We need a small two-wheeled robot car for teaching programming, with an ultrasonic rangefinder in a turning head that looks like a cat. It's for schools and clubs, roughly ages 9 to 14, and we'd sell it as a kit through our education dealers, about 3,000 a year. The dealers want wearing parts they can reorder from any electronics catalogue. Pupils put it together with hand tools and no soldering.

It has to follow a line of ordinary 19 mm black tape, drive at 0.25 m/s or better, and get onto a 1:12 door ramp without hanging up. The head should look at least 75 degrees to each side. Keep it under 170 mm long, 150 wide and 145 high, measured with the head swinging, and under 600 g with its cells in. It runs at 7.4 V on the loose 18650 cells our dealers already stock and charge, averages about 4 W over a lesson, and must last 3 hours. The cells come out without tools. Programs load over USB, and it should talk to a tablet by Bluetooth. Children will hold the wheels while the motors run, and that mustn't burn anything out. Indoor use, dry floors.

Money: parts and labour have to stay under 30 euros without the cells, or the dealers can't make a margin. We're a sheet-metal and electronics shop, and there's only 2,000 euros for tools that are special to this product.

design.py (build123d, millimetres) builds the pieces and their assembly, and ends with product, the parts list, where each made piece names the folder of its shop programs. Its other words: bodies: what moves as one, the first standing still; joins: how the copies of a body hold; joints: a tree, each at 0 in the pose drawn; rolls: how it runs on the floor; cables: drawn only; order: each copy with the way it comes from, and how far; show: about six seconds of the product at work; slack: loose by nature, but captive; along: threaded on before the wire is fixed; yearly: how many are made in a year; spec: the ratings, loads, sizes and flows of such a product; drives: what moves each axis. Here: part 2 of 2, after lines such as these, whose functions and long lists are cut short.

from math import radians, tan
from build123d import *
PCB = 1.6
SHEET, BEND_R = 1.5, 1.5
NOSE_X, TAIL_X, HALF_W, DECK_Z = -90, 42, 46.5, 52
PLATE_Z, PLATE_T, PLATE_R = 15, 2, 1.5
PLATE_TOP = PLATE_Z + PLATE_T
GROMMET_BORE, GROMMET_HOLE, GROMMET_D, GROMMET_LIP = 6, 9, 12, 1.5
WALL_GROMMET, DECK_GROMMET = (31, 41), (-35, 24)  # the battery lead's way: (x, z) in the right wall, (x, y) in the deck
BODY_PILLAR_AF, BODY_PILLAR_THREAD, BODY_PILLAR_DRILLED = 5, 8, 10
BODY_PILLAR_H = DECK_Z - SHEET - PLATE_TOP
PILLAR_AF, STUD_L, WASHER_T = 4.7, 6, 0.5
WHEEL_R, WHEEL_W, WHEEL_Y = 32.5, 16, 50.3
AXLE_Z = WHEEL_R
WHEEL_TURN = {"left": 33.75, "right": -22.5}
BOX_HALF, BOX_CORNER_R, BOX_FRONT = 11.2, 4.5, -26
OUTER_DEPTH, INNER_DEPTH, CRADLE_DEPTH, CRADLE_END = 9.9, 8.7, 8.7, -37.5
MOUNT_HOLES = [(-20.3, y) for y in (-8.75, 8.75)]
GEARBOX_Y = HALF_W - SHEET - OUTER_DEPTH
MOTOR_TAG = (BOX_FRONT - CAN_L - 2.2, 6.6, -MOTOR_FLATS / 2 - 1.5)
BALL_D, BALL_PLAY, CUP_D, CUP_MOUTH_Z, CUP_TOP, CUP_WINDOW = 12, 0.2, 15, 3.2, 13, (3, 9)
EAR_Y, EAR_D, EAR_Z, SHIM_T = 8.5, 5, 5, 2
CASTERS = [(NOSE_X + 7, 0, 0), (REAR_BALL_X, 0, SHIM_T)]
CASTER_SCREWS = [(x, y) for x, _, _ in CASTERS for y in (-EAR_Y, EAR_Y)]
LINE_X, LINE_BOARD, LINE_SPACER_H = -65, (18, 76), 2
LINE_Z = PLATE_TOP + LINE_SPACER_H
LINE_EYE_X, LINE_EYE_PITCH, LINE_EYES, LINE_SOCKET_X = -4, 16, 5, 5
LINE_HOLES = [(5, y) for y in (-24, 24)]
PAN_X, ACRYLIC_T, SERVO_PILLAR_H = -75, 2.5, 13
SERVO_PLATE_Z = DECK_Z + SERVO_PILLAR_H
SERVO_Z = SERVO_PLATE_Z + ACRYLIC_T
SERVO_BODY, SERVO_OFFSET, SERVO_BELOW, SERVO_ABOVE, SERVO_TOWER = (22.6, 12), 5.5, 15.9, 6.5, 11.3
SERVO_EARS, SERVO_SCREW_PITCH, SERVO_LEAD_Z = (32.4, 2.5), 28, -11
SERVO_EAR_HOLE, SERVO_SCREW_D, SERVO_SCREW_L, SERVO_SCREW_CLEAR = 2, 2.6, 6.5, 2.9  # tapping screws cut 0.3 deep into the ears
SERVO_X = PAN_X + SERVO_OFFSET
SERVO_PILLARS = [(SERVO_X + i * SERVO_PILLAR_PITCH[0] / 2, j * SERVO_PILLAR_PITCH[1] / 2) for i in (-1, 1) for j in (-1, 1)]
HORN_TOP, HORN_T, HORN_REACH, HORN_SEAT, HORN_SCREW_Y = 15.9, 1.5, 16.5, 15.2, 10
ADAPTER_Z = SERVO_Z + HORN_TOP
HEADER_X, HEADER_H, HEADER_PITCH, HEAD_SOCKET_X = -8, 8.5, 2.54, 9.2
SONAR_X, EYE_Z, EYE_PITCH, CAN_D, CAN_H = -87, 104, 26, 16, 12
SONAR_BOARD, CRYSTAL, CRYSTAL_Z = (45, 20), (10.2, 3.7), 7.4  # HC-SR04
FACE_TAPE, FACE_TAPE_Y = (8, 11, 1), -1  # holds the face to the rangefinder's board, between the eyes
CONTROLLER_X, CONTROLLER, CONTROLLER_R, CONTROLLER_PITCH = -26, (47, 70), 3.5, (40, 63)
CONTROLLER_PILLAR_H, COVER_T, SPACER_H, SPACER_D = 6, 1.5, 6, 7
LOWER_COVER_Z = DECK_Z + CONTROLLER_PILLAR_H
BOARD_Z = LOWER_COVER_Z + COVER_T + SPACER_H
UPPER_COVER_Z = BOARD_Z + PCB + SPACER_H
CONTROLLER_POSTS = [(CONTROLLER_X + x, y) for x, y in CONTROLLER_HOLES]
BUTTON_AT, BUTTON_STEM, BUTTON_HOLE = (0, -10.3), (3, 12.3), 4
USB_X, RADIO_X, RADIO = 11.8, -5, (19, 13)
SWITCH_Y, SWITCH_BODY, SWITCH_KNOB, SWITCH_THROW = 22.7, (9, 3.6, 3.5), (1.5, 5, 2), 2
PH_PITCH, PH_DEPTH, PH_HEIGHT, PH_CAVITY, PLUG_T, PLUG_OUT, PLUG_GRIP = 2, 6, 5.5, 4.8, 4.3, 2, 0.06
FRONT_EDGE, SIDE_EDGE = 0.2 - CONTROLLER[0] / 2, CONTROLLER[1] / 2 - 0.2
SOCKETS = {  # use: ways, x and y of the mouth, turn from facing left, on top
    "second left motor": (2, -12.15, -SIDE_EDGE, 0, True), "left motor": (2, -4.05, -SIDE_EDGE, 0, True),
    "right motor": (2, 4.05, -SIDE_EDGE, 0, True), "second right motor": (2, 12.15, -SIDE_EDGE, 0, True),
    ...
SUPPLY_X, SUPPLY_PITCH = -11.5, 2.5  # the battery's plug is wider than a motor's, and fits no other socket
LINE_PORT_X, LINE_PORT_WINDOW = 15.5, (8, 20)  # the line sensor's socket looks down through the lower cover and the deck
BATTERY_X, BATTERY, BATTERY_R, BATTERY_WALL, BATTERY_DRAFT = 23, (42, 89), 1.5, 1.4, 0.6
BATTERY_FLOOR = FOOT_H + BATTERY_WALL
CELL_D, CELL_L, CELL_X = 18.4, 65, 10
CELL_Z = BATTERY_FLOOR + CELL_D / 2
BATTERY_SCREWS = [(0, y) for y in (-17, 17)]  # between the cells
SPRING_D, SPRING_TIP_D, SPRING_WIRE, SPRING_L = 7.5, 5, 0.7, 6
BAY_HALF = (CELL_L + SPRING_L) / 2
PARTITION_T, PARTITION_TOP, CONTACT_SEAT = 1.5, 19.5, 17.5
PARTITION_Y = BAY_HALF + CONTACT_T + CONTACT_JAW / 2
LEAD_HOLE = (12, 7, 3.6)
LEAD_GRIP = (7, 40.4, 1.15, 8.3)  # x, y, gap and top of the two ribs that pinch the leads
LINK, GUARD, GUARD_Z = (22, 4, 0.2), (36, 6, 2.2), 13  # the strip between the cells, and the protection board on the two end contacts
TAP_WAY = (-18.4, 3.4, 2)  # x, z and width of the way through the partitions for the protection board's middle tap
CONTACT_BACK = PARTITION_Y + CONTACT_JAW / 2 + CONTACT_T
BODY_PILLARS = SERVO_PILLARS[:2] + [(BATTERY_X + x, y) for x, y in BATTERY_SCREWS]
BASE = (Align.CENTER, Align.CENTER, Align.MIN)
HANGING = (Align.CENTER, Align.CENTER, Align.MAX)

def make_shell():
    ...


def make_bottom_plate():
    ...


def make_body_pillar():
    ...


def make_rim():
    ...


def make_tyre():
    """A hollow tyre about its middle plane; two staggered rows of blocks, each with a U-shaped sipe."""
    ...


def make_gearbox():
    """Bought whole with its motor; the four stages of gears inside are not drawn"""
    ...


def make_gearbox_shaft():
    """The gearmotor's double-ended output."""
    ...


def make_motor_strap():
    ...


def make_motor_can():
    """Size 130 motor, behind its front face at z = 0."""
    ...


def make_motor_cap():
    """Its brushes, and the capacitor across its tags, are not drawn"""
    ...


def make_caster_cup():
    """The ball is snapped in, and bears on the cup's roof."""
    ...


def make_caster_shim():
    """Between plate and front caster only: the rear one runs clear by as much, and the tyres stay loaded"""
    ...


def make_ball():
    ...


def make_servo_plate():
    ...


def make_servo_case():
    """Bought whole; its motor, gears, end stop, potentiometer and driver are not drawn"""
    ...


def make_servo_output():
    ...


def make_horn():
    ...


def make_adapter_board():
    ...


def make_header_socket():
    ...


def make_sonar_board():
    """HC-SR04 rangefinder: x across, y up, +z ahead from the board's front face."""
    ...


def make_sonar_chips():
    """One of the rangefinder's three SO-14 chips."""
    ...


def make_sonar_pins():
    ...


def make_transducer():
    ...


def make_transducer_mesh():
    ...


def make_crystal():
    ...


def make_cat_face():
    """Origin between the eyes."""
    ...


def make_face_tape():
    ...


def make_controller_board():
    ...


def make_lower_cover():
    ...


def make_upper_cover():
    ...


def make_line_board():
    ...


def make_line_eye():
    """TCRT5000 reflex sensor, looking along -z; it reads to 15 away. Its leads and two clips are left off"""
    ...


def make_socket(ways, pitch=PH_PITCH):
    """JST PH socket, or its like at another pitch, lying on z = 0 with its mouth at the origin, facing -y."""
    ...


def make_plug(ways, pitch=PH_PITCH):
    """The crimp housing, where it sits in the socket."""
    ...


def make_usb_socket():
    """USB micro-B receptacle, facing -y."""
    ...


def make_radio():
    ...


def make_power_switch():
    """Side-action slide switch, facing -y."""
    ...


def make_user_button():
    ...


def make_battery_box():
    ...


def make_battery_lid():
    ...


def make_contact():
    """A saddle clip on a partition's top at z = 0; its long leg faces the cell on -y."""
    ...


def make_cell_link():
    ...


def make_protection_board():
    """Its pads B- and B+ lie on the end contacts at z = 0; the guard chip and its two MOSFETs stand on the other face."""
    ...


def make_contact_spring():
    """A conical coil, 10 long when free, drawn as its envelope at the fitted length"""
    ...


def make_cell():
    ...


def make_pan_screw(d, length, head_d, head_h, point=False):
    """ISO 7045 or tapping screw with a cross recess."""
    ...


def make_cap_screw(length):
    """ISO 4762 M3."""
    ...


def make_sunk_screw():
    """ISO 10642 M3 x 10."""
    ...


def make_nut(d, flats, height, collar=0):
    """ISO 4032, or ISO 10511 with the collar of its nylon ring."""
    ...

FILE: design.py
def make_wave_washer():
    """DIN 137 M3, pressed flat."""
    with BuildPart() as washer:
        Cylinder(3.5, WASHER_T, align=BASE)
        Hole(1.6)
    return washer.part


def make_grommet():
    """The sheet lies from z = 0 up; the slit is not drawn"""
    with BuildPart() as grommet:
        with BuildSketch(Plane.XZ):
            with Locations((GROMMET_BORE / 2, SHEET / 2)):
                RectangleRounded((GROMMET_D - GROMMET_BORE) / 2, SHEET + 2 * GROMMET_LIP, 0.9, align=(Align.MIN, Align.CENTER))
            with Locations((GROMMET_HOLE / 2, 0)):
                Rectangle(GROMMET_D, SHEET, align=(Align.MIN, Align.MIN), mode=Mode.SUBTRACT)
        revolve(axis=Axis.Z)
    return grommet.part


def make_pillar(height):
    """M3 male-female brass pillar."""
    with BuildPart() as pillar:
        with BuildSketch():
            RegularPolygon(PILLAR_AF / 2, 6, major_radius=False)
        extrude(amount=height)
        Cylinder(1.5, STUD_L, align=HANGING)
        with Locations((0, 0, height)):
            Hole(1.5, min(height - 1, 6))
    return pillar.part


def make_spacer(height):
    with BuildPart() as spacer:
        Cylinder(SPACER_D / 2, height, align=BASE)
        Hole(1.6)
    return spacer.part


# ---------------------------------------------------------------- places
SIDES = {"left": -1, "right": 1}
GEARBOX = {side: Location((0, s * GEARBOX_Y, AXLE_Z), (-90 * s, 0, 0)) for side, s in SIDES.items()}
WHEEL = {side: GEARBOX[side] * Pos(0, 0, WHEEL_Y - GEARBOX_Y) * Rot(0, 0, WHEEL_TURN[side]) for side in SIDES}
MOTOR = Plane.YZ.offset(BOX_FRONT).location
FLIP = Rot(180, 0, 0)
SERVO = Pos(PAN_X, 0, SERVO_Z)
SONAR = Plane((SONAR_X, 0, EYE_Z), x_dir=(0, -1, 0), z_dir=(-1, 0, 0)).location
BOARD = Pos(CONTROLLER_X, 0, BOARD_Z)
BATTERY_AT = Pos(BATTERY_X, 0, DECK_Z)
UPRIGHT = Rot(0, 0, -90) * Pos(0, -PH_HEIGHT / 2, PH_DEPTH) * Rot(-90, 0, 0)  # a PH socket stood on its back: tails ahead, keyway behind
SOCKET_AT = {use: BOARD * Pos(x, y, PCB * top) * Rot(0, 0, turn) * Rot(0, 0 if top else 180, 0) for use, (_, x, y, turn, top) in SOCKETS.items()}
SOCKET_AT["head"] = Pos(PAN_X + HEAD_SOCKET_X, 0, ADAPTER_Z + PCB) * UPRIGHT
SOCKET_AT["line board"] = Pos(LINE_X + LINE_SOCKET_X, 0, LINE_Z + PCB) * UPRIGHT
SOCKET_AT["line sensor"] = BOARD * Pos(LINE_PORT_X, 0) * Rot(0, 180, 0) * UPRIGHT
SOCKET_AT["battery"] = BOARD * Pos(SUPPLY_X, SIDE_EDGE) * FLIP
SOCKETS_OF = {ways: [use for use, socket in SOCKETS.items() if socket[0] == ways] for ways in (2, 3, 4, 6, 7)}
PLUGS_OF = {2: ["left motor", "right motor"], 3: ["servo"], 4: ["rangefinder", "head"], 7: ["line sensor", "line board"]}

if __name__ == "__main__":
    boxes, wheels = GEARBOX.values(), WHEEL.values()
    gearbox, shaft, can, cap, strap = make_gearbox(), make_gearbox_shaft(), make_motor_can(), make_motor_cap(), make_motor_strap()
    rim, tyre, cup, ball, body_pillar, grommet = make_rim(), make_tyre(), make_caster_cup(), make_ball(), make_body_pillar(), make_grommet()
    servo_pillar, board_pillar = make_pillar(SERVO_PILLAR_H), make_pillar(CONTROLLER_PILLAR_H)
    spacer, line_spacer, line_eye = make_spacer(SPACER_H), make_spacer(LINE_SPACER_H), make_line_eye()
    transducer, mesh, chip = make_transducer(), make_transducer_mesh(), make_sonar_chips()
    contact, spring, cell = make_contact(), make_contact_spring(), make_cell()
    socket = {ways: make_socket(ways) for ways in SOCKETS_OF}
    plug = {ways: make_plug(ways) for ways in PLUGS_OF}
    m3x8, m3x10, m3x25 = (make_pan_screw(3, length, 5.6, 2.4) for length in (8, 10, 25))
    plate_screw, cover_screw = make_cap_screw(6), make_cap_screw(20)
    m2x5, sunk, washer = make_pan_screw(2, 5, 4, 1.6), make_sunk_screw(), make_wave_washer()
    nut, horn_nut = make_nut(3, 5.5, 2.4, collar=1.6), make_nut(2, 4, 1.6)
    horn_screw, caster_screw = (make_pan_screw(2.2, length, 4.2, 1.83, point=True) for length in (6.5, 10))
    servo_screw = make_pan_screw(SERVO_SCREW_D, SERVO_SCREW_L, 4.9, 2.16, point=True)
    deck_nuts = CONTROLLER_POSTS + SERVO_PILLARS[2:]
    assembly = Compound(children=[
        Location() * make_shell(),  # Shell-1
        Pos(0, 0, PLATE_Z) * make_bottom_plate(),  # Bottom plate-1
        *[Pos(x, y, PLATE_TOP) * body_pillar for x, y in BODY_PILLARS],  # Body pillar
        *[Pos(x, y, PLATE_Z - WASHER_T) * washer for x, y in BODY_PILLARS],  # Bottom spring washer
        *[Pos(x, y, PLATE_Z - WASHER_T) * FLIP * m3x8 for x, y in BODY_PILLARS],  # Bottom screw
        *[Pos(x, y, DECK_Z - SHEET) * FLIP * nut for x, y in deck_nuts],  # Deck nut
        Pos(WALL_GROMMET[0], HALF_W, WALL_GROMMET[1]) * Rot(90, 0, 0) * grommet,  # Grommet-1
        Pos(*DECK_GROMMET, DECK_Z - SHEET) * grommet,  # Grommet-2

        *[box * gearbox for box in boxes],  # Gearbox
        *[GEARBOX[side] * Rot(0, 0, WHEEL_TURN[side]) * shaft for side in SIDES],  # Gearbox shaft
        *[box * MOTOR * can for box in boxes],  # Motor can
        *[box * MOTOR * cap for box in boxes],  # Motor end cap
        *[box * strap for box in boxes],  # Motor strap
        *[box * Pos(x, y, OUTER_DEPTH + SHEET) * m3x25 for box in boxes for x, y in MOUNT_HOLES],  # Motor screw
        *[box * Pos(x, y, -INNER_DEPTH) * FLIP * nut for box in boxes for x, y in MOUNT_HOLES],  # Motor nut
        *[wheel * rim for wheel in wheels],  # Rim
        *[wheel * Pos(0, 0, WHEEL_W / 2) * tyre for wheel in wheels],  # Tyre

        *[Pos(at) * cup for at in CASTERS],  # Caster cup
        *[Pos(at) * Pos(0, 0, BALL_D / 2) * ball for at in CASTERS],  # Caster ball
        Pos(CASTERS[0][0], 0, PLATE_Z - SHIM_T) * make_caster_shim(),  # Caster shim-1
        *[Pos(x, y, PLATE_TOP) * caster_screw for x, y in CASTER_SCREWS],  # Caster screw

        Pos(LINE_X, 0, LINE_Z) * make_line_board(),  # Line sensor board-1
        *[Pos(LINE_X + LINE_EYE_X, (k - LINE_EYES // 2) * LINE_EYE_PITCH, LINE_Z) * line_eye for k in range(LINE_EYES)],  # Reflex sensor
        *[SOCKET_AT[use] * socket[7] for use in ("line board", "line sensor")],  # Line board socket
        *[Pos(LINE_X + x, y, PLATE_TOP) * line_spacer for x, y in LINE_HOLES],  # Line board spacer
        *[Pos(LINE_X + x, y, PLATE_Z) * FLIP * m3x10 for x, y in LINE_HOLES],  # Line board screw
        *[Pos(LINE_X + x, y, LINE_Z + PCB) * nut for x, y in LINE_HOLES],  # Line board nut

        *[Pos(x, y, DECK_Z) * board_pillar for x, y in CONTROLLER_POSTS],  # Controller pillar
        Pos(CONTROLLER_X, 0, LOWER_COVER_Z) * make_lower_cover(),  # Lower cover-1
        *[Pos(x, y, z) * spacer for z in (BOARD_Z - SPACER_H, BOARD_Z + PCB) for x, y in CONTROLLER_POSTS],  # Cover spacer
        BOARD * make_controller_board(),  # Controller board-1
        Pos(CONTROLLER_X, 0, UPPER_COVER_Z) * make_upper_cover(),  # Upper cover-1
        *[Pos(x, y, UPPER_COVER_Z + COVER_T) * cover_screw for x, y in CONTROLLER_POSTS],  # Cover screw
        *[SOCKET_AT[use] * socket[2] for use in SOCKETS_OF[2]],  # Two-way socket
        *[SOCKET_AT[use] * socket[3] for use in SOCKETS_OF[3]],  # Three-way socket
        *[SOCKET_AT[use] * socket[4] for use in SOCKETS_OF[4]],  # Four-way socket
        *[SOCKET_AT[use] * socket[6] for use in SOCKETS_OF[6]],  # Six-way socket
        SOCKET_AT["SPI"] * socket[7],  # Seven-way socket-1
        SOCKET_AT["battery"] * make_socket(2, SUPPLY_PITCH),  # Battery socket-1
        SOCKET_AT["battery"] * make_plug(2, SUPPLY_PITCH),  # Battery plug-1
        *[SOCKET_AT[use] * plug[2] for use in PLUGS_OF[2]],  # Two-way plug
        SOCKET_AT["servo"] * plug[3],  # Three-way plug-1
        *[SOCKET_AT[use] * plug[4] for use in PLUGS_OF[4]],  # Four-way plug
        *[SOCKET_AT[use] * plug[7] for use in PLUGS_OF[7]],  # Seven-way plug
        BOARD * Pos(USB_X, SIDE_EDGE + 0.8, PCB) * Rot(0, 0, 180) * make_usb_socket(),  # USB socket-1
        BOARD * Pos(RADIO_X, SIDE_EDGE - RADIO[1] / 2, PCB) * make_radio(),  # Bluetooth module-1
        BOARD * Pos(FRONT_EDGE + 0.8, SWITCH_Y, PCB) * Rot(0, 0, -90) * make_power_switch(),  # Power switch-1
        BOARD * Pos(*BUTTON_AT, PCB) * make_user_button(),  # User button-1

        *[Pos(x, y, DECK_Z) * servo_pillar for x, y in SERVO_PILLARS],  # Servo pillar
        Pos(SERVO_X, 0, SERVO_PLATE_Z) * make_servo_plate(),  # Servo plate-1
        *[Pos(x, y, SERVO_Z) * plate_screw for x, y in SERVO_PILLARS],  # Servo plate screw
        SERVO * make_servo_case(),  # Servo case-1
        SERVO * make_servo_output(),  # Servo output-1
        *[Pos(SERVO_X + s * SERVO_SCREW_PITCH / 2, 0, SERVO_PLATE_Z) * FLIP * servo_screw for s in (-1, 1)],  # Servo screw
        SERVO * make_horn(),  # Servo horn-1
        SERVO * Pos(0, 0, HORN_SEAT) * horn_screw,  # Horn screw-1
        Pos(PAN_X, 0, ADAPTER_Z) * make_adapter_board(),  # Adapter board-1
        *[Pos(PAN_X, s * HORN_SCREW_Y, ADAPTER_Z + PCB) * m2x5 for s in (-1, 1)],  # Adapter screw
        *[SERVO * Pos(0, s * HORN_SCREW_Y, HORN_TOP - HORN_T) * FLIP * horn_nut for s in (-1, 1)],  # Adapter nut
        SOCKET_AT["head"] * socket[4],  # Head socket-1
        Pos(PAN_X + HEADER_X, 0, ADAPTER_Z + PCB) * make_header_socket(),  # Header socket-1
        SONAR * make_sonar_board(),  # Rangefinder board-1
        SONAR * make_sonar_pins(),  # Rangefinder pins-1
        *[SONAR * Pos(x, 1, -PCB) * chip for x in (-16, 0, 16)],  # Rangefinder chip
        *[SONAR * Pos(s * EYE_PITCH / 2, 0) * transducer for s in (-1, 1)],  # Transducer
        *[SONAR * Pos(s * EYE_PITCH / 2, 0, CAN_H - 1) * mesh for s in (-1, 1)],  # Transducer mesh
        SONAR * Pos(0, CRYSTAL_Z) * make_crystal(),  # Rangefinder crystal-1
        SONAR * Pos(0, FACE_TAPE_Y) * make_face_tape(),  # Face tape-1
        SONAR * Pos(0, 0, FACE_TAPE[2]) * make_cat_face(),  # Cat face-1

        BATTERY_AT * make_battery_box(),  # Battery box-1
        BATTERY_AT * make_battery_lid(),  # Battery lid-1
        *[BATTERY_AT * Pos(x, y, BATTERY_FLOOR - 0.1) * sunk for x, y in BATTERY_SCREWS],  # Battery box screw
        *[BATTERY_AT * Rot(0, 0, turn) * Pos(s * CELL_X, PARTITION_Y, CONTACT_SEAT) * contact for turn in (0, 180) for s in (-1, 1)],  # Cell contact
        BATTERY_AT * Pos(0, -CONTACT_BACK, GUARD_Z) * Rot(90, 0, 0) * make_cell_link(),  # Cell link-1
        BATTERY_AT * Pos(0, CONTACT_BACK, GUARD_Z) * Rot(-90, 0, 0) * make_protection_board(),  # Protection board-1
        *[BATTERY_AT * Pos(s * CELL_X, -s * BAY_HALF, CELL_Z) * Rot(-90 * s, 0, 0) * spring for s in (-1, 1)],  # Contact spring
        *[BATTERY_AT * Pos(s * CELL_X, s * (SPRING_L - BAY_HALF), CELL_Z) * Rot(-90 * s, 0, 0) * cell for s in (-1, 1)],  # Cell
    ])


# ---------------------------------------------------------------- cables
def wire(d, finish, points, start, end, on_head=0):
    """A wire through points, leaving along start and arriving along end; its first points may ride on the head."""
    points = [Vector(p) for p in points]
    middle = [((b - a).normalized() + (c - b).normalized()).normalized() for a, b, c in zip(points, points[1:], points[2:])]
    ways = [Vector(start), *middle, Vector(end)]
    listed = lambda v: [round(c, 3) for c in v]
    return {"d": d, "finish": finish, "through": [["head" if k < on_head else "frame", listed(p), listed(w)] for k, (p, w) in enumerate(zip(points, ways))]}


def crimp(use, across):
    """Where a wire leaves its plug; across is measured along the world's x or y."""
    at = (SOCKET_AT[use] * Pos(0, 1 - PLUG_OUT, PH_HEIGHT / 2)).position
    return at + (Vector(across, 0, 0) if use in ("left motor", "right motor", "battery") else Vector(0, across, 0))


def rangefinder_wire(k):
    """Way 1 to way 1: under the lower cover the ribbon rises on edge and turns round"""
    y, aside = 1.3 * k, SOCKETS["rangefinder"][2]
    arch = [(-64, 1.6 * k, 98.3), (-57, y, 101.3), (-50.3, y, 97.5), (-48.4, y, 90), (-50.3, y, 78), (-50.5, y, 68), (-50.5, y, 58)]
    low = (DECK_Z + LOWER_COVER_Z) / 2
    out = [(-47, y, low - 0.5), (-41, 0.7 * y, low + 0.7 * y), (-35, 0, low + y)]
    turn = [*out, (-30.3, aside / 2, low + y), *[(x, aside - across, z) for x, across, z in out[::-1]]]
    loop = [(-53.3, aside - y, low), (-57, aside - y, 58.8), (-54, aside - 1.8 * k, 62.5)]
    return wire(1.2, "#c9d3ee plastic", [crimp("head", PH_PITCH * k), *arch, *turn, *loop, crimp("rangefinder", -PH_PITCH * k)], (0, 0, 1), (1, 0, 0), on_head=1)


def servo_wire(k, colour):
    y = 1.2 * k
    below = [(-82.5, y, 53.3), (-82.3, y, 49.5), (-78, y - 1, 45), (-68, y - 7, 43), (-53, y - 14, 43), (-46, y - 17.5, 48)]
    above = [(-46.8, y - 18, 52.5), (-52.5, y - 19.5, 56.5), (-56, y - 21, 63.5), (-54.3, 1.7 * k - 22.3, 69)]
    return wire(1.1, colour, [(PAN_X - 5.2, y, SERVO_Z + SERVO_LEAD_Z), *below, *above, crimp("servo", PH_PITCH * k)], (-1, 0, 0), (1, 0, 0))


def motor_wire(side, k):
    s, start = SIDES[side], crimp(f"{side} motor", PH_PITCH * k)
    x, slot_x = start.X - 0.6 * k, {"left": -34, "right": -21}[side] + 1.4 * k
    tag = Vector(MOTOR_TAG[0], s * (GEARBOX_Y + MOTOR_TAG[2]), AXLE_Z + 2 * k * MOTOR_TAG[1])
    down = [(x, -40, 68), (x, -41, 63), ((x + slot_x) / 2, -38, 56.5), (slot_x, -32, 52.3), (slot_x, -28.5, 48), (slot_x - 2, -21, 46.3)]
    across = [(tag.X + 6 + 3 * k, -15, tag.Z + 4)] if side == "left" else [(-32 + 1.4 * k, 0, 42 + 4 * k), (tag.X + 2, 16, tag.Z + 1)]
    return wire(1.3, "#d5dcf2 plastic", [start, *down, *across, tag + Vector(0, -s * 5, 0), tag], (0, -1, 0), (0, s, 0))


def battery_wire(s, colour):
    """From the protection board through the box's grip and both grommets to the plug."""
    dx, hole, grip, z = 0.75 * s, BATTERY_X + LEAD_HOLE[0], BATTERY_X + LEAD_GRIP[0], DECK_Z + LEAD_HOLE[1] + 0.7 * s
    (wall_x, wall_z), (deck_x, deck_y) = WALL_GROMMET, DECK_GROMMET
    pad = (BATTERY_X - 7 + 4 * s, CONTACT_BACK + 1, DECK_Z + GUARD_Z - GUARD[1] / 2)
    inside = [(grip - 5, LEAD_GRIP[1] - 0.2, z), (grip, LEAD_GRIP[1], z), (hole - 1.8, 41.1, z), (hole, 43.8, z)]
    outside = [(hole + 2 + dx, 48.3, 57 + dx), (hole + 2 + dx, 50.4, 51), (wall_x + 2.5 + dx, 50.2, wall_z + 3.5), (wall_x + dx, HALF_W + 0.5, wall_z + 0.3)]
    forward = [(wall_x - 1 + dx, 42, wall_z + 0.3), (24, 37 + dx, 43.5), (12, 33 + dx, 46), (-6, deck_y + dx, 46), (deck_x + 7, deck_y + dx, 45.5), (deck_x + 1, deck_y + dx, 47.3)]
    up = [(deck_x - dx, deck_y + 0.5, DECK_Z - SHEET / 2), (deck_x - 0.6 - dx, deck_y + 4.5, 55.3), (-37 - dx, 36, 55.2), (-37.5 - dx, 40, 59)]
    return wire(1.4, colour, [pad, *inside, *outside, *forward, *up, crimp("battery", -s * SUPPLY_PITCH / 2)], (1, 0.2, -1), LEFT)


def tap_wire():
    """From the link between the cells, along the box's floor, to the protection board."""
    x, z, back = BATTERY_X + TAP_WAY[0], DECK_Z + TAP_WAY[1], CONTACT_BACK + 0.2
    run = [(x + 3, -back - 2.2, z + 4), (x, -back, z), (x, -BAY_HALF + 2, z), (x, BAY_HALF - 2, z), (x, back, z), (x + 1.5, back + 2.2, z + 3)]
    return wire(1, WHITE, [(BATTERY_X - LINK[0] / 2, -back, DECK_Z + GUARD_Z), *run, (x + 2.5, back + 0.6, DECK_Z + GUARD_Z - GUARD[1] / 2)], (-1, -0.3, -1), UP)


def line_wire(k):
    """The loop lets the bottom plate lie beside the body with both plugs in."""
    y, port = 1.3 * k, CONTROLLER_X + LINE_PORT_X
    run = [(-57, 1.7 * k, 33), (-48, y, 34.5), (-30, y, 28), (-5, y, 23), (24, y, 23), (34, y, 31), (24, y, 39), (0, y, 40), (port + 1, y, 46), (port, 1.6 * k, 53)]
    return wire(1.2, "#c9d3ee plastic", [crimp("line board", PH_PITCH * k), *run, crimp("line sensor", PH_PITCH * k)], UP, UP)


# ---------------------------------------------------------------- product
def copies(name, *numbers):
    return [f"{name}-{n}" for n in numbers]


def every(name, count):
    return copies(name, *range(1, count + 1))


def put(names, way=None, travel=None):
    step = {"put": [names] if isinstance(names, str) else names}
    return step | ({"from": list(way), "travel": travel} if way else {})


def made(folder, material, finish, **more):
    return {"folder": folder, "material": material, "finish": finish, **more}


def bought(name, finish, material, grams, **more):
    return {"bought": name, "finish": finish, "material": material, "grams": grams, **more}


def thread(d, pitch, start, end, male=False):
    return {"male": male, "d": d, "pitch": pitch, "from": list(start), "to": list(end)}


def bought_pillar(height, grams):
    threads = [thread(3, 0.5, (0, 0, 0), (0, 0, -STUD_L), male=True), thread(3, 0.5, (0, 0, height), (0, 0, height - min(height - 1, 6)))]
    return bought(f"brass hexagon pillar M3 x {height} + {STUD_L}, male-female", "brass", "brass C360", grams, threads=threads)


def gearmotor_steps(side, n):
    out, back = (0, SIDES[side], 0), (0, -SIDES[side], 0)
    pair = (2 * n - 1, 2 * n)
    return [{"put": [f"{part}-{n}" for part in ("Gearbox", "Gearbox shaft", "Motor can", "Motor end cap", "Motor strap")], "path": [[0, back[1] * 11.5, 0], [0, 0, -40]]},
            put(copies("Motor screw", *pair), out, 27), put(copies("Motor nut", *pair), back, 6)]


UP, DOWN, AHEAD, BEHIND, LEFT, RIGHT = (0, 0, 1), (0, 0, -1), (-1, 0, 0), (1, 0, 0), (0, -1, 0), (0, 1, 0)
BLUE_METAL, BLUE_ACRYLIC, YELLOW, WHITE, BLACK, CREAM = "#1457dc aluminium", "#0a78f5 plastic", "#e8d21c plastic", "#f1f1f5 plastic", "#202023 plastic", "#e9e2c8 plastic"
MOTOR_NAME = "TT gearmotor 1:48 with brushed DC motor, 6 V 1.2 A stall, 78 mN m, and 100 nF suppression capacitor"
WHEEL_NAME = "wheel 65 x 16 with rubber tyre, for the TT gearmotor's shaft"
CASTER_NAME = "ball caster with 12 mm steel ball, screws 17 apart"
BOX_NAME = "battery box for two 18650 in series, 3 A"
SERVO_NAME = "SG90 micro servo 5 V, 0.18 N m, with potentiometer"
SONAR_NAME = "HC-SR04 ultrasonic rangefinder 5 V 15 mA"
SOCKET_NAMES = {2: "Two-way", 3: "Three-way", 4: "Four-way", 6: "Six-way", 7: "Seven-way"}
SOCKET_COPY = {use: f"{SOCKET_NAMES[ways]} socket-{k}" for ways, uses in SOCKETS_OF.items() for k, use in enumerate(uses, 1)}
SOCKET_COPY |= {"battery": "Battery socket-1", "line sensor": "Line board socket-2"}
BOARD_FITTINGS = [*SOCKET_COPY.values(), "USB socket-1", "Bluetooth module-1", "Power switch-1", "User button-1"]
UNDER_BOARD = [name for use, name in SOCKET_COPY.items() if use not in SOCKETS or not SOCKETS[use][4]]
RANGEFINDER = ["Rangefinder board-1", "Rangefinder pins-1", "Rangefinder crystal-1", *every("Rangefinder chip", 3), *every("Transducer", 2), *every("Transducer mesh", 2)]

product = {
    "name": "Two-wheeled educational robot car with ultrasonic cat head",
    "yearly": 3000,
    "pieces": {
        "Shell": made("shell", "aluminium 5052-H32", BLUE_METAL),
        "Bottom plate": made("bottom_plate", "aluminium 5052-H32", BLUE_METAL),
        "Body pillar": made("body_pillar", "brass C360", "brass", threads=[
            thread(3, 0.5, (0, 0, 0), (0, 0, BODY_PILLAR_THREAD)), thread(3, 0.5, (0, 0, BODY_PILLAR_H), (0, 0, BODY_PILLAR_H - BODY_PILLAR_THREAD))]),
        "Caster shim": made("caster_shim", "acetal (POM)", WHITE),
        "Servo plate": made("servo_plate", "acrylic", BLUE_ACRYLIC),
        "Cat face": made("cat_face", "acrylic", BLUE_ACRYLIC),
        "Lower cover": made("lower_cover", "acrylic", "clear"),
        "Upper cover": made("upper_cover", "acrylic", "clear"),
        "Controller board": made("controller_board", "FR4", "#1d2f55 plastic"),
        "Adapter board": made("adapter_board", "FR4", "#1d2f55 plastic"),
        "Line sensor board": made("line_board", "FR4", "#1d2f55 plastic"),

        "Gearbox": bought(MOTOR_NAME, YELLOW, "ABS", 11.5),
        "Gearbox shaft": bought(MOTOR_NAME, WHITE, "acetal (POM)", 1.5),
        "Motor can": bought(MOTOR_NAME, "zinc steel", "steel DC01", 15),
        "Motor end cap": bought(MOTOR_NAME, "#c8281c plastic", "PA6", 1.5),
        "Motor strap": bought(MOTOR_NAME, "clear", "PET", 0.6),
        "Rim": bought(WHEEL_NAME, WHITE, "ABS", 10.5),
        "Tyre": bought(WHEEL_NAME, "black rubber", "rubber NR", 11),
        "Caster cup": bought(CASTER_NAME, WHITE, "acetal (POM)", 1.6),
        "Caster ball": bought(CASTER_NAME, "chrome", "bearing steel 100Cr6", 7),
        "Battery box": bought(BOX_NAME, BLACK, "ABS", 14),
        "Cell contact": bought(BOX_NAME, "nickel", "brass C260", 1, flexible=True),
        "Cell link": bought(BOX_NAME, "nickel", "brass C260", 0.2),
        "Contact spring": bought(BOX_NAME, "nickel", "spring steel", 0.3),
        "Battery lid": bought("sliding lid, sold with the box", BLACK, "ABS", 7.5),
        "Protection board": bought("2S lithium-ion protection board 4 A, cuts at 2.9 V a cell and on a short circuit, resets itself", "#1b6b3a plastic", "FR4", 0.7),
        "Servo case": bought(SERVO_NAME, "#1740c4 plastic", "PC", 8.5),
        "Servo output": bought(SERVO_NAME, WHITE, "acetal (POM)", 0.5),
        "Servo horn": bought("two-armed horn for a 20-tooth 4.8 spline", WHITE, "PA6", 0.4),
        "Rangefinder board": bought(SONAR_NAME, "#1b4f9c plastic", "FR4", 3),
        "Rangefinder pins": bought(SONAR_NAME, "tin", "brass C260", 0.3),
        "Rangefinder chip": bought(SONAR_NAME, BLACK, "bakelite", 0.15),
        "Rangefinder crystal": bought(SONAR_NAME, "nickel", "steel DC01", 0.5),
        "Transducer": bought(SONAR_NAME, "aluminium", "aluminium 5052-H32", 2),
        "Transducer mesh": bought(SONAR_NAME, "#28282a plastic", "PA6", 0.05),
        "Face tape": bought("double-sided acrylic foam tape pad 8 x 11 x 1", "#8b8d90 plastic", "foam", 0.07),
        "Reflex sensor": bought("TCRT5000 infrared reflex sensor", BLACK, "PC", 0.7),
        "Bluetooth module": bought("dual-mode Bluetooth serial module 3.3 V 40 mA", "#1d7f98 plastic", "FR4", 1),
        "USB socket": bought("USB micro-B receptacle", "nickel", "stainless steel 304", 0.3),
        "Power switch": bought("side-action slide switch SPDT 12 V 0.3 A, 5 mm knob", BLACK, "PA6", 0.4),
        "User button": bought("tactile switch 6 x 6 with long stem, 12 V 50 mA", BLACK, "PA6", 0.4),
        "Header socket": bought("female header 1 x 4, 2.54 pitch", BLACK, "PBT-GF30", 0.4),
        **{f"{name} socket": bought(f"JST PH {ways}-way side-entry socket, 2 A", CREAM, "PA6", 0.1 * ways + 0.1) for ways, name in SOCKET_NAMES.items()},
        "Head socket": bought("JST PH 4-way top-entry socket, 2 A", CREAM, "PA6", 0.5),
        "Line board socket": bought("JST PH 7-way top-entry socket, 2 A", CREAM, "PA6", 0.8),
        **{f"{SOCKET_NAMES[ways]} plug": bought(f"JST PHR-{ways} crimp plug, 2 A", WHITE, "PA6", 0.1 * ways) for ways in PLUGS_OF},
        "Battery socket": bought("2-way side-entry socket, 2.5 pitch, 3 A", CREAM, "PA6", 0.4),
        "Battery plug": bought("2-way crimp plug, 2.5 pitch, 3 A", WHITE, "PA6", 0.3),
        "Grommet": bought(f"slit rubber grommet {GROMMET_BORE} x {GROMMET_HOLE} x {GROMMET_D} for {SHEET} sheet", "black rubber", "rubber", 0.4),
        "Cell": {"bought": "CELL 18650", "finish": "#2f8fe0 plastic", "grams": 45},  # lithium-ion, 3.7 V 2.6 Ah, button top, 65 to 67 long
        "Servo pillar": bought_pillar(SERVO_PILLAR_H, 2.1),
        "Controller pillar": bought_pillar(CONTROLLER_PILLAR_H, 1),
        "Cover spacer": bought(f"nylon spacer 7 x 3.2 x {SPACER_H}", "#f0eee6 plastic", "PA6", 0.2),
        "Line board spacer": bought(f"nylon spacer 7 x 3.2 x {LINE_SPACER_H}", "#f0eee6 plastic", "PA6", 0.07),
        "Bottom screw": {"bought": "ISO7045 M3x8"},
        "Bottom spring washer": {"bought": "DIN137 M3"},

        "Servo plate screw": {"bought": "ISO4762 M3x6", "finish": "nickel"},
        "Line board screw": {"bought": "ISO7045 M3x10"},
        "Cover screw": {"bought": "ISO4762 M3x20", "finish": "nickel"},
        "Motor screw": {"bought": "ISO7045 M3x25"},
        "Battery box screw": {"bought": "ISO10642 M3x10"},
        "Servo screw": {"bought": f"TAPPING {SERVO_SCREW_D}x{SERVO_SCREW_L}"},
        "Horn screw": {"bought": "TAPPING 2.2x6.5"},
        "Adapter screw": {"bought": "ISO7045 M2x5"},
        "Caster screw": {"bought": "TAPPING 2.2x10"},
        "Deck nut": {"bought": "ISO10511 M3"},
        "Motor nut": {"bought": "ISO10511 M3"},
        "Line board nut": {"bought": "ISO10511 M3"},
        "Adapter nut": {"bought": "ISO4032 M2"},
    },
    "bodies": {
        "frame": ["Shell-1"],
        **{f"{side} wheel": [f"Rim-{n}", f"Tyre-{n}", f"Gearbox shaft-{n}"] for n, side in enumerate(SIDES, 1)},
        "head": ["Servo output-1", "Servo horn-1", "Horn screw-1", "Adapter board-1", *every("Adapter screw", 2), *every("Adapter nut", 2), "Head socket-1", "Four-way plug-2",
                 "Header socket-1", *RANGEFINDER, "Face tape-1", "Cat face-1"],
        "front ball": ["Caster ball-1"], "rear ball": ["Caster ball-2"],
    },
    "joins": [
        *[[f"Gearbox shaft-{n}", f"Rim-{n}", "press"] for n in (1, 2)],
        *[[name, "Controller board-1", "solder"] for name in BOARD_FITTINGS],
        *[[name, "Line sensor board-1", "solder"] for name in [*every("Reflex sensor", LINE_EYES), "Line board socket-1"]],
        ["Head socket-1", "Adapter board-1", "solder"], ["Header socket-1", "Adapter board-1", "solder"],
        ["Face tape-1", "Rangefinder board-1", "glue"], ["Cat face-1", "Face tape-1", "glue"],
        ["Rangefinder pins-1", "Header socket-1", "press"],
        *[[plug, socket, "press"] for plug, socket in (
            ("Two-way plug-1", SOCKET_COPY["left motor"]), ("Two-way plug-2", SOCKET_COPY["right motor"]), ("Battery plug-1", SOCKET_COPY["battery"]),
            ("Three-way plug-1", SOCKET_COPY["servo"]), ("Four-way plug-1", SOCKET_COPY["rangefinder"]), ("Four-way plug-2", "Head socket-1"),
            ("Seven-way plug-1", SOCKET_COPY["line sensor"]), ("Seven-way plug-2", "Line board socket-1"))],
        *[[name, "Battery box-1", "clamp"] for name in every("Cell contact", 4)],
        ["Contact spring-1", "Cell contact-1", "solder"], ["Contact spring-2", "Cell contact-3", "solder"],
        ["Cell link-1", "Cell contact-3", "solder"], ["Cell link-1", "Cell contact-4", "solder"],
        ["Protection board-1", "Cell contact-1", "solder"], ["Protection board-1", "Cell contact-2", "solder"],
        ["Battery lid-1", "Battery box-1", "snap"],
    ],
    "joints": [
        *[{"name": f"{side} wheel", "type": "hinge", "on": "frame", "moves": f"{side} wheel", "at": [0, s * GEARBOX_Y, AXLE_Z], "axis": [0, s, 0]} for side, s in SIDES.items()],
        {"name": "pan", "type": "hinge", "on": "frame", "moves": "head", "at": [PAN_X, 0, SERVO_Z + SERVO_TOWER], "axis": [0, 0, 1], "range": [-90, 90]},
        *[{"name": name, "type": "ball", "on": "frame", "moves": name, "at": [x, y, z + BALL_D / 2], "axis": [0, 0, 1], "range": [-180, 180], "slack": True}
          for name, (x, y, z) in zip(("front ball", "rear ball"), CASTERS)],
    ],
    "drives": [
        # The catalogue's torque takes 0.85 A, and the tyres slip under it; the rated torque is that of the fuses' 0.4 A
        *[{"joint": f"{side} wheel", "by": [f"Gearbox-{n}", f"Gearbox shaft-{n}"], "rated": 0.023, "peak": 0.078, "speed": 540} for n, side in enumerate(SIDES, 1)],
        {"joint": "pan", "by": ["Servo case-1", "Servo output-1"], "rated": 0.06, "peak": 0.18, "speed": 500},
    ],
    "rolls": {"along": [-1, 0, 0], "wheels": [["left wheel", "Tyre-1"], ["right wheel", "Tyre-2"]]},
    # Rails
    #   7.4 V (8.4 full), 3 A: two 18650 cells in series. The protection board in their box watches each cell, parts them from the lead at 2.9 V
    #     or on a short circuit, and itself takes 5 uA. Red and black pair of 22 AWG to the 3 A socket at the lower right; on the controller
    #     a 3 A fuse, a reverse guard and the switched MOSFET, none of which draws current when off. The cells are charged outside the robot
    #   5 V, 2 A: step-down converter, which keeps 4.5 V down to 5.1 V on the motor rail; processor, servo, rangefinder, line sensor, lamps
    #     USB feeds this rail alone while a program is loaded: a diode keeps it off the motors and cells
    #   3.3 V, 0.6 A: regulator from 5 V; Bluetooth module
    # Loads
    #   Left and right motor, 5 ohm: DRV8848 dual bridge, which holds each to 1 A whatever the program asks; a 0.4 A resettable fuse in each lead
    #     opens from about 0.8 A, when a wheel stays jammed at full drive (running: 0.3 A). Pale pairs from the upper left sockets; braked by shorting
    #     The second motor sockets and the encoder sockets lie on the same two channels, behind the same limit and fuses
    #   Pan servo, 0.65 A at stall, with its own potentiometer and driver: timer output, three-wire lead from the upper front socket
    #   Rangefinder, 15 mA: trigger and echo pins, four-way ribbon from the lower front socket to the adapter board
    #   Line sensor, 100 mA: five analogue inputs, seven-way ribbon from the socket that looks down through the deck
    #   With both motors and the servo stalled the cells give 2 x 1 + 0.9 = 2.9 A, and at 7.4 V the motor rail stays at 6.2 V
    #   The slide switch cuts the cells from all rails; the robot has no other stop button
    # Both ribbons are wired straight through, way 1 to way 1, with 5 V on way 1
    "cables": [
        *[rangefinder_wire(k - 1.5) for k in range(4)],
        *[servo_wire(k, colour) for k, colour in ((-1, "#5a2c18 plastic"), (0, "#c8281c plastic"), (1, "#e0782a plastic"))],
        *[motor_wire(side, k) for side in SIDES for k in (-0.5, 0.5)],
        battery_wire(1, "#c8281c plastic"), battery_wire(-1, BLACK), tap_wire(),
        *[line_wire(k - 3) for k in range(7)],
    ],
    "order": [  # the body stays open below until every lead lies in it; the steps name pieces only
        put("Shell-1"),
        put(every("Controller pillar", 4) + every("Servo pillar", 4), UP, 10),
        {"group": "battery box", "steps": [
            put(["Battery box-1", *every("Cell contact", 4), "Cell link-1", *every("Contact spring", 2)]), put("Protection board-1", UP, 15)]},
        put("@battery box", UP, 10), put(every("Battery box screw", 2), UP, 32),
        put(every("Deck nut", 6), DOWN, 10), put(every("Body pillar", 4), DOWN, 40),
        # The battery's plug goes through wall and deck, and the grommets close round its lead
        put("Grommet-1", RIGHT, 6), put("Grommet-2", UP, 6),
        # The motors' plugs go up through their slot
        *gearmotor_steps("left", 1), *gearmotor_steps("right", 2),
        # The servo's plug goes ahead of it through plate and deck, and up through its own slot while nothing stands over that
        {"group": "servo", "steps": [put("Servo plate-1"), put(["Servo case-1", "Servo output-1"], UP, 18), put(every("Servo screw", 2), DOWN, 8)]},
        put("@servo", UP, 20), put(every("Servo plate screw", 4), UP, 8),
        put("Lower cover-1", UP, 20), put(every("Cover spacer", 4), UP, 20),
        {"group": "controller", "steps": [
            put("Controller board-1"), *[put(name, DOWN if name in UNDER_BOARD else UP, 7) for name in BOARD_FITTINGS], put("Four-way plug-1", AHEAD, 7)]},
        put("@controller", UP, 20), put(copies("Cover spacer", 5, 6, 7, 8), UP, 10), put("Upper cover-1", UP, 10), put(every("Cover screw", 4), UP, 22),
        put(every("Two-way plug", 2), LEFT, 6), put("Battery plug-1", RIGHT, 6), put("Three-way plug-1", AHEAD, 7), put("Seven-way plug-1", DOWN, 50),
        {"group": "floor", "steps": [
            put("Bottom plate-1"), put("Caster shim-1", DOWN, 5),
            *[step for n in (1, 2) for step in (
                put([f"Caster cup-{n}", f"Caster ball-{n}"], DOWN, 5), put(copies("Caster screw", 2 * n - 1, 2 * n), UP, 12))],
            {"group": "line sensor", "steps": [
                put("Line sensor board-1"), put(every("Reflex sensor", LINE_EYES), DOWN, 5), put("Line board socket-1", UP, 5)]},
            put(every("Line board spacer", 2), UP, 5), put("@line sensor", UP, 10),
            put(every("Line board screw", 2), DOWN, 12), put(every("Line board nut", 2), UP, 6), put("Seven-way plug-2", UP, 8)]},
        put("@floor", DOWN, 20), put(every("Bottom spring washer", 4), DOWN, 4), put(every("Bottom screw", 4), DOWN, 10),
        {"group": "neck", "steps": [
            put("Adapter board-1"), put(["Head socket-1", "Header socket-1"], UP, 5), put("Servo horn-1", DOWN, 5), put(every("Adapter screw", 2), UP, 7),
            put(every("Adapter nut", 2), DOWN, 4)]},
        put("@neck", UP, 6), put("Horn screw-1", UP, 18), put("Four-way plug-2", UP, 8),
        {"group": "face", "steps": [put(RANGEFINDER), put("Face tape-1", AHEAD, 14), put("Cat face-1", AHEAD, 14)]}, put("@face", UP, 8),
        put(["Rim-1", "Tyre-1"], LEFT, 10), put(["Rim-2", "Tyre-2"], RIGHT, 10),
        put(every("Cell", 2), UP, 25),
        {"put": ["Battery lid-1"], "path": [[0, 3, 0], [0, 0, 15]]},
    ],
    "show": [
        {"move": {"roll": 160}, "seconds": 1.6},
        {"move": {"pan": 90}, "seconds": 0.7}, {"move": {"pan": -90}, "seconds": 1.2}, {"move": {"pan": 0}, "seconds": 0.7},
        {"move": {"roll": 0}, "seconds": 1.6},
    ],
    "spec": {"size": [143, 133, 130], "grams": 520, "volts": 7.4, "watts": 4, "run_hours": 3},
}
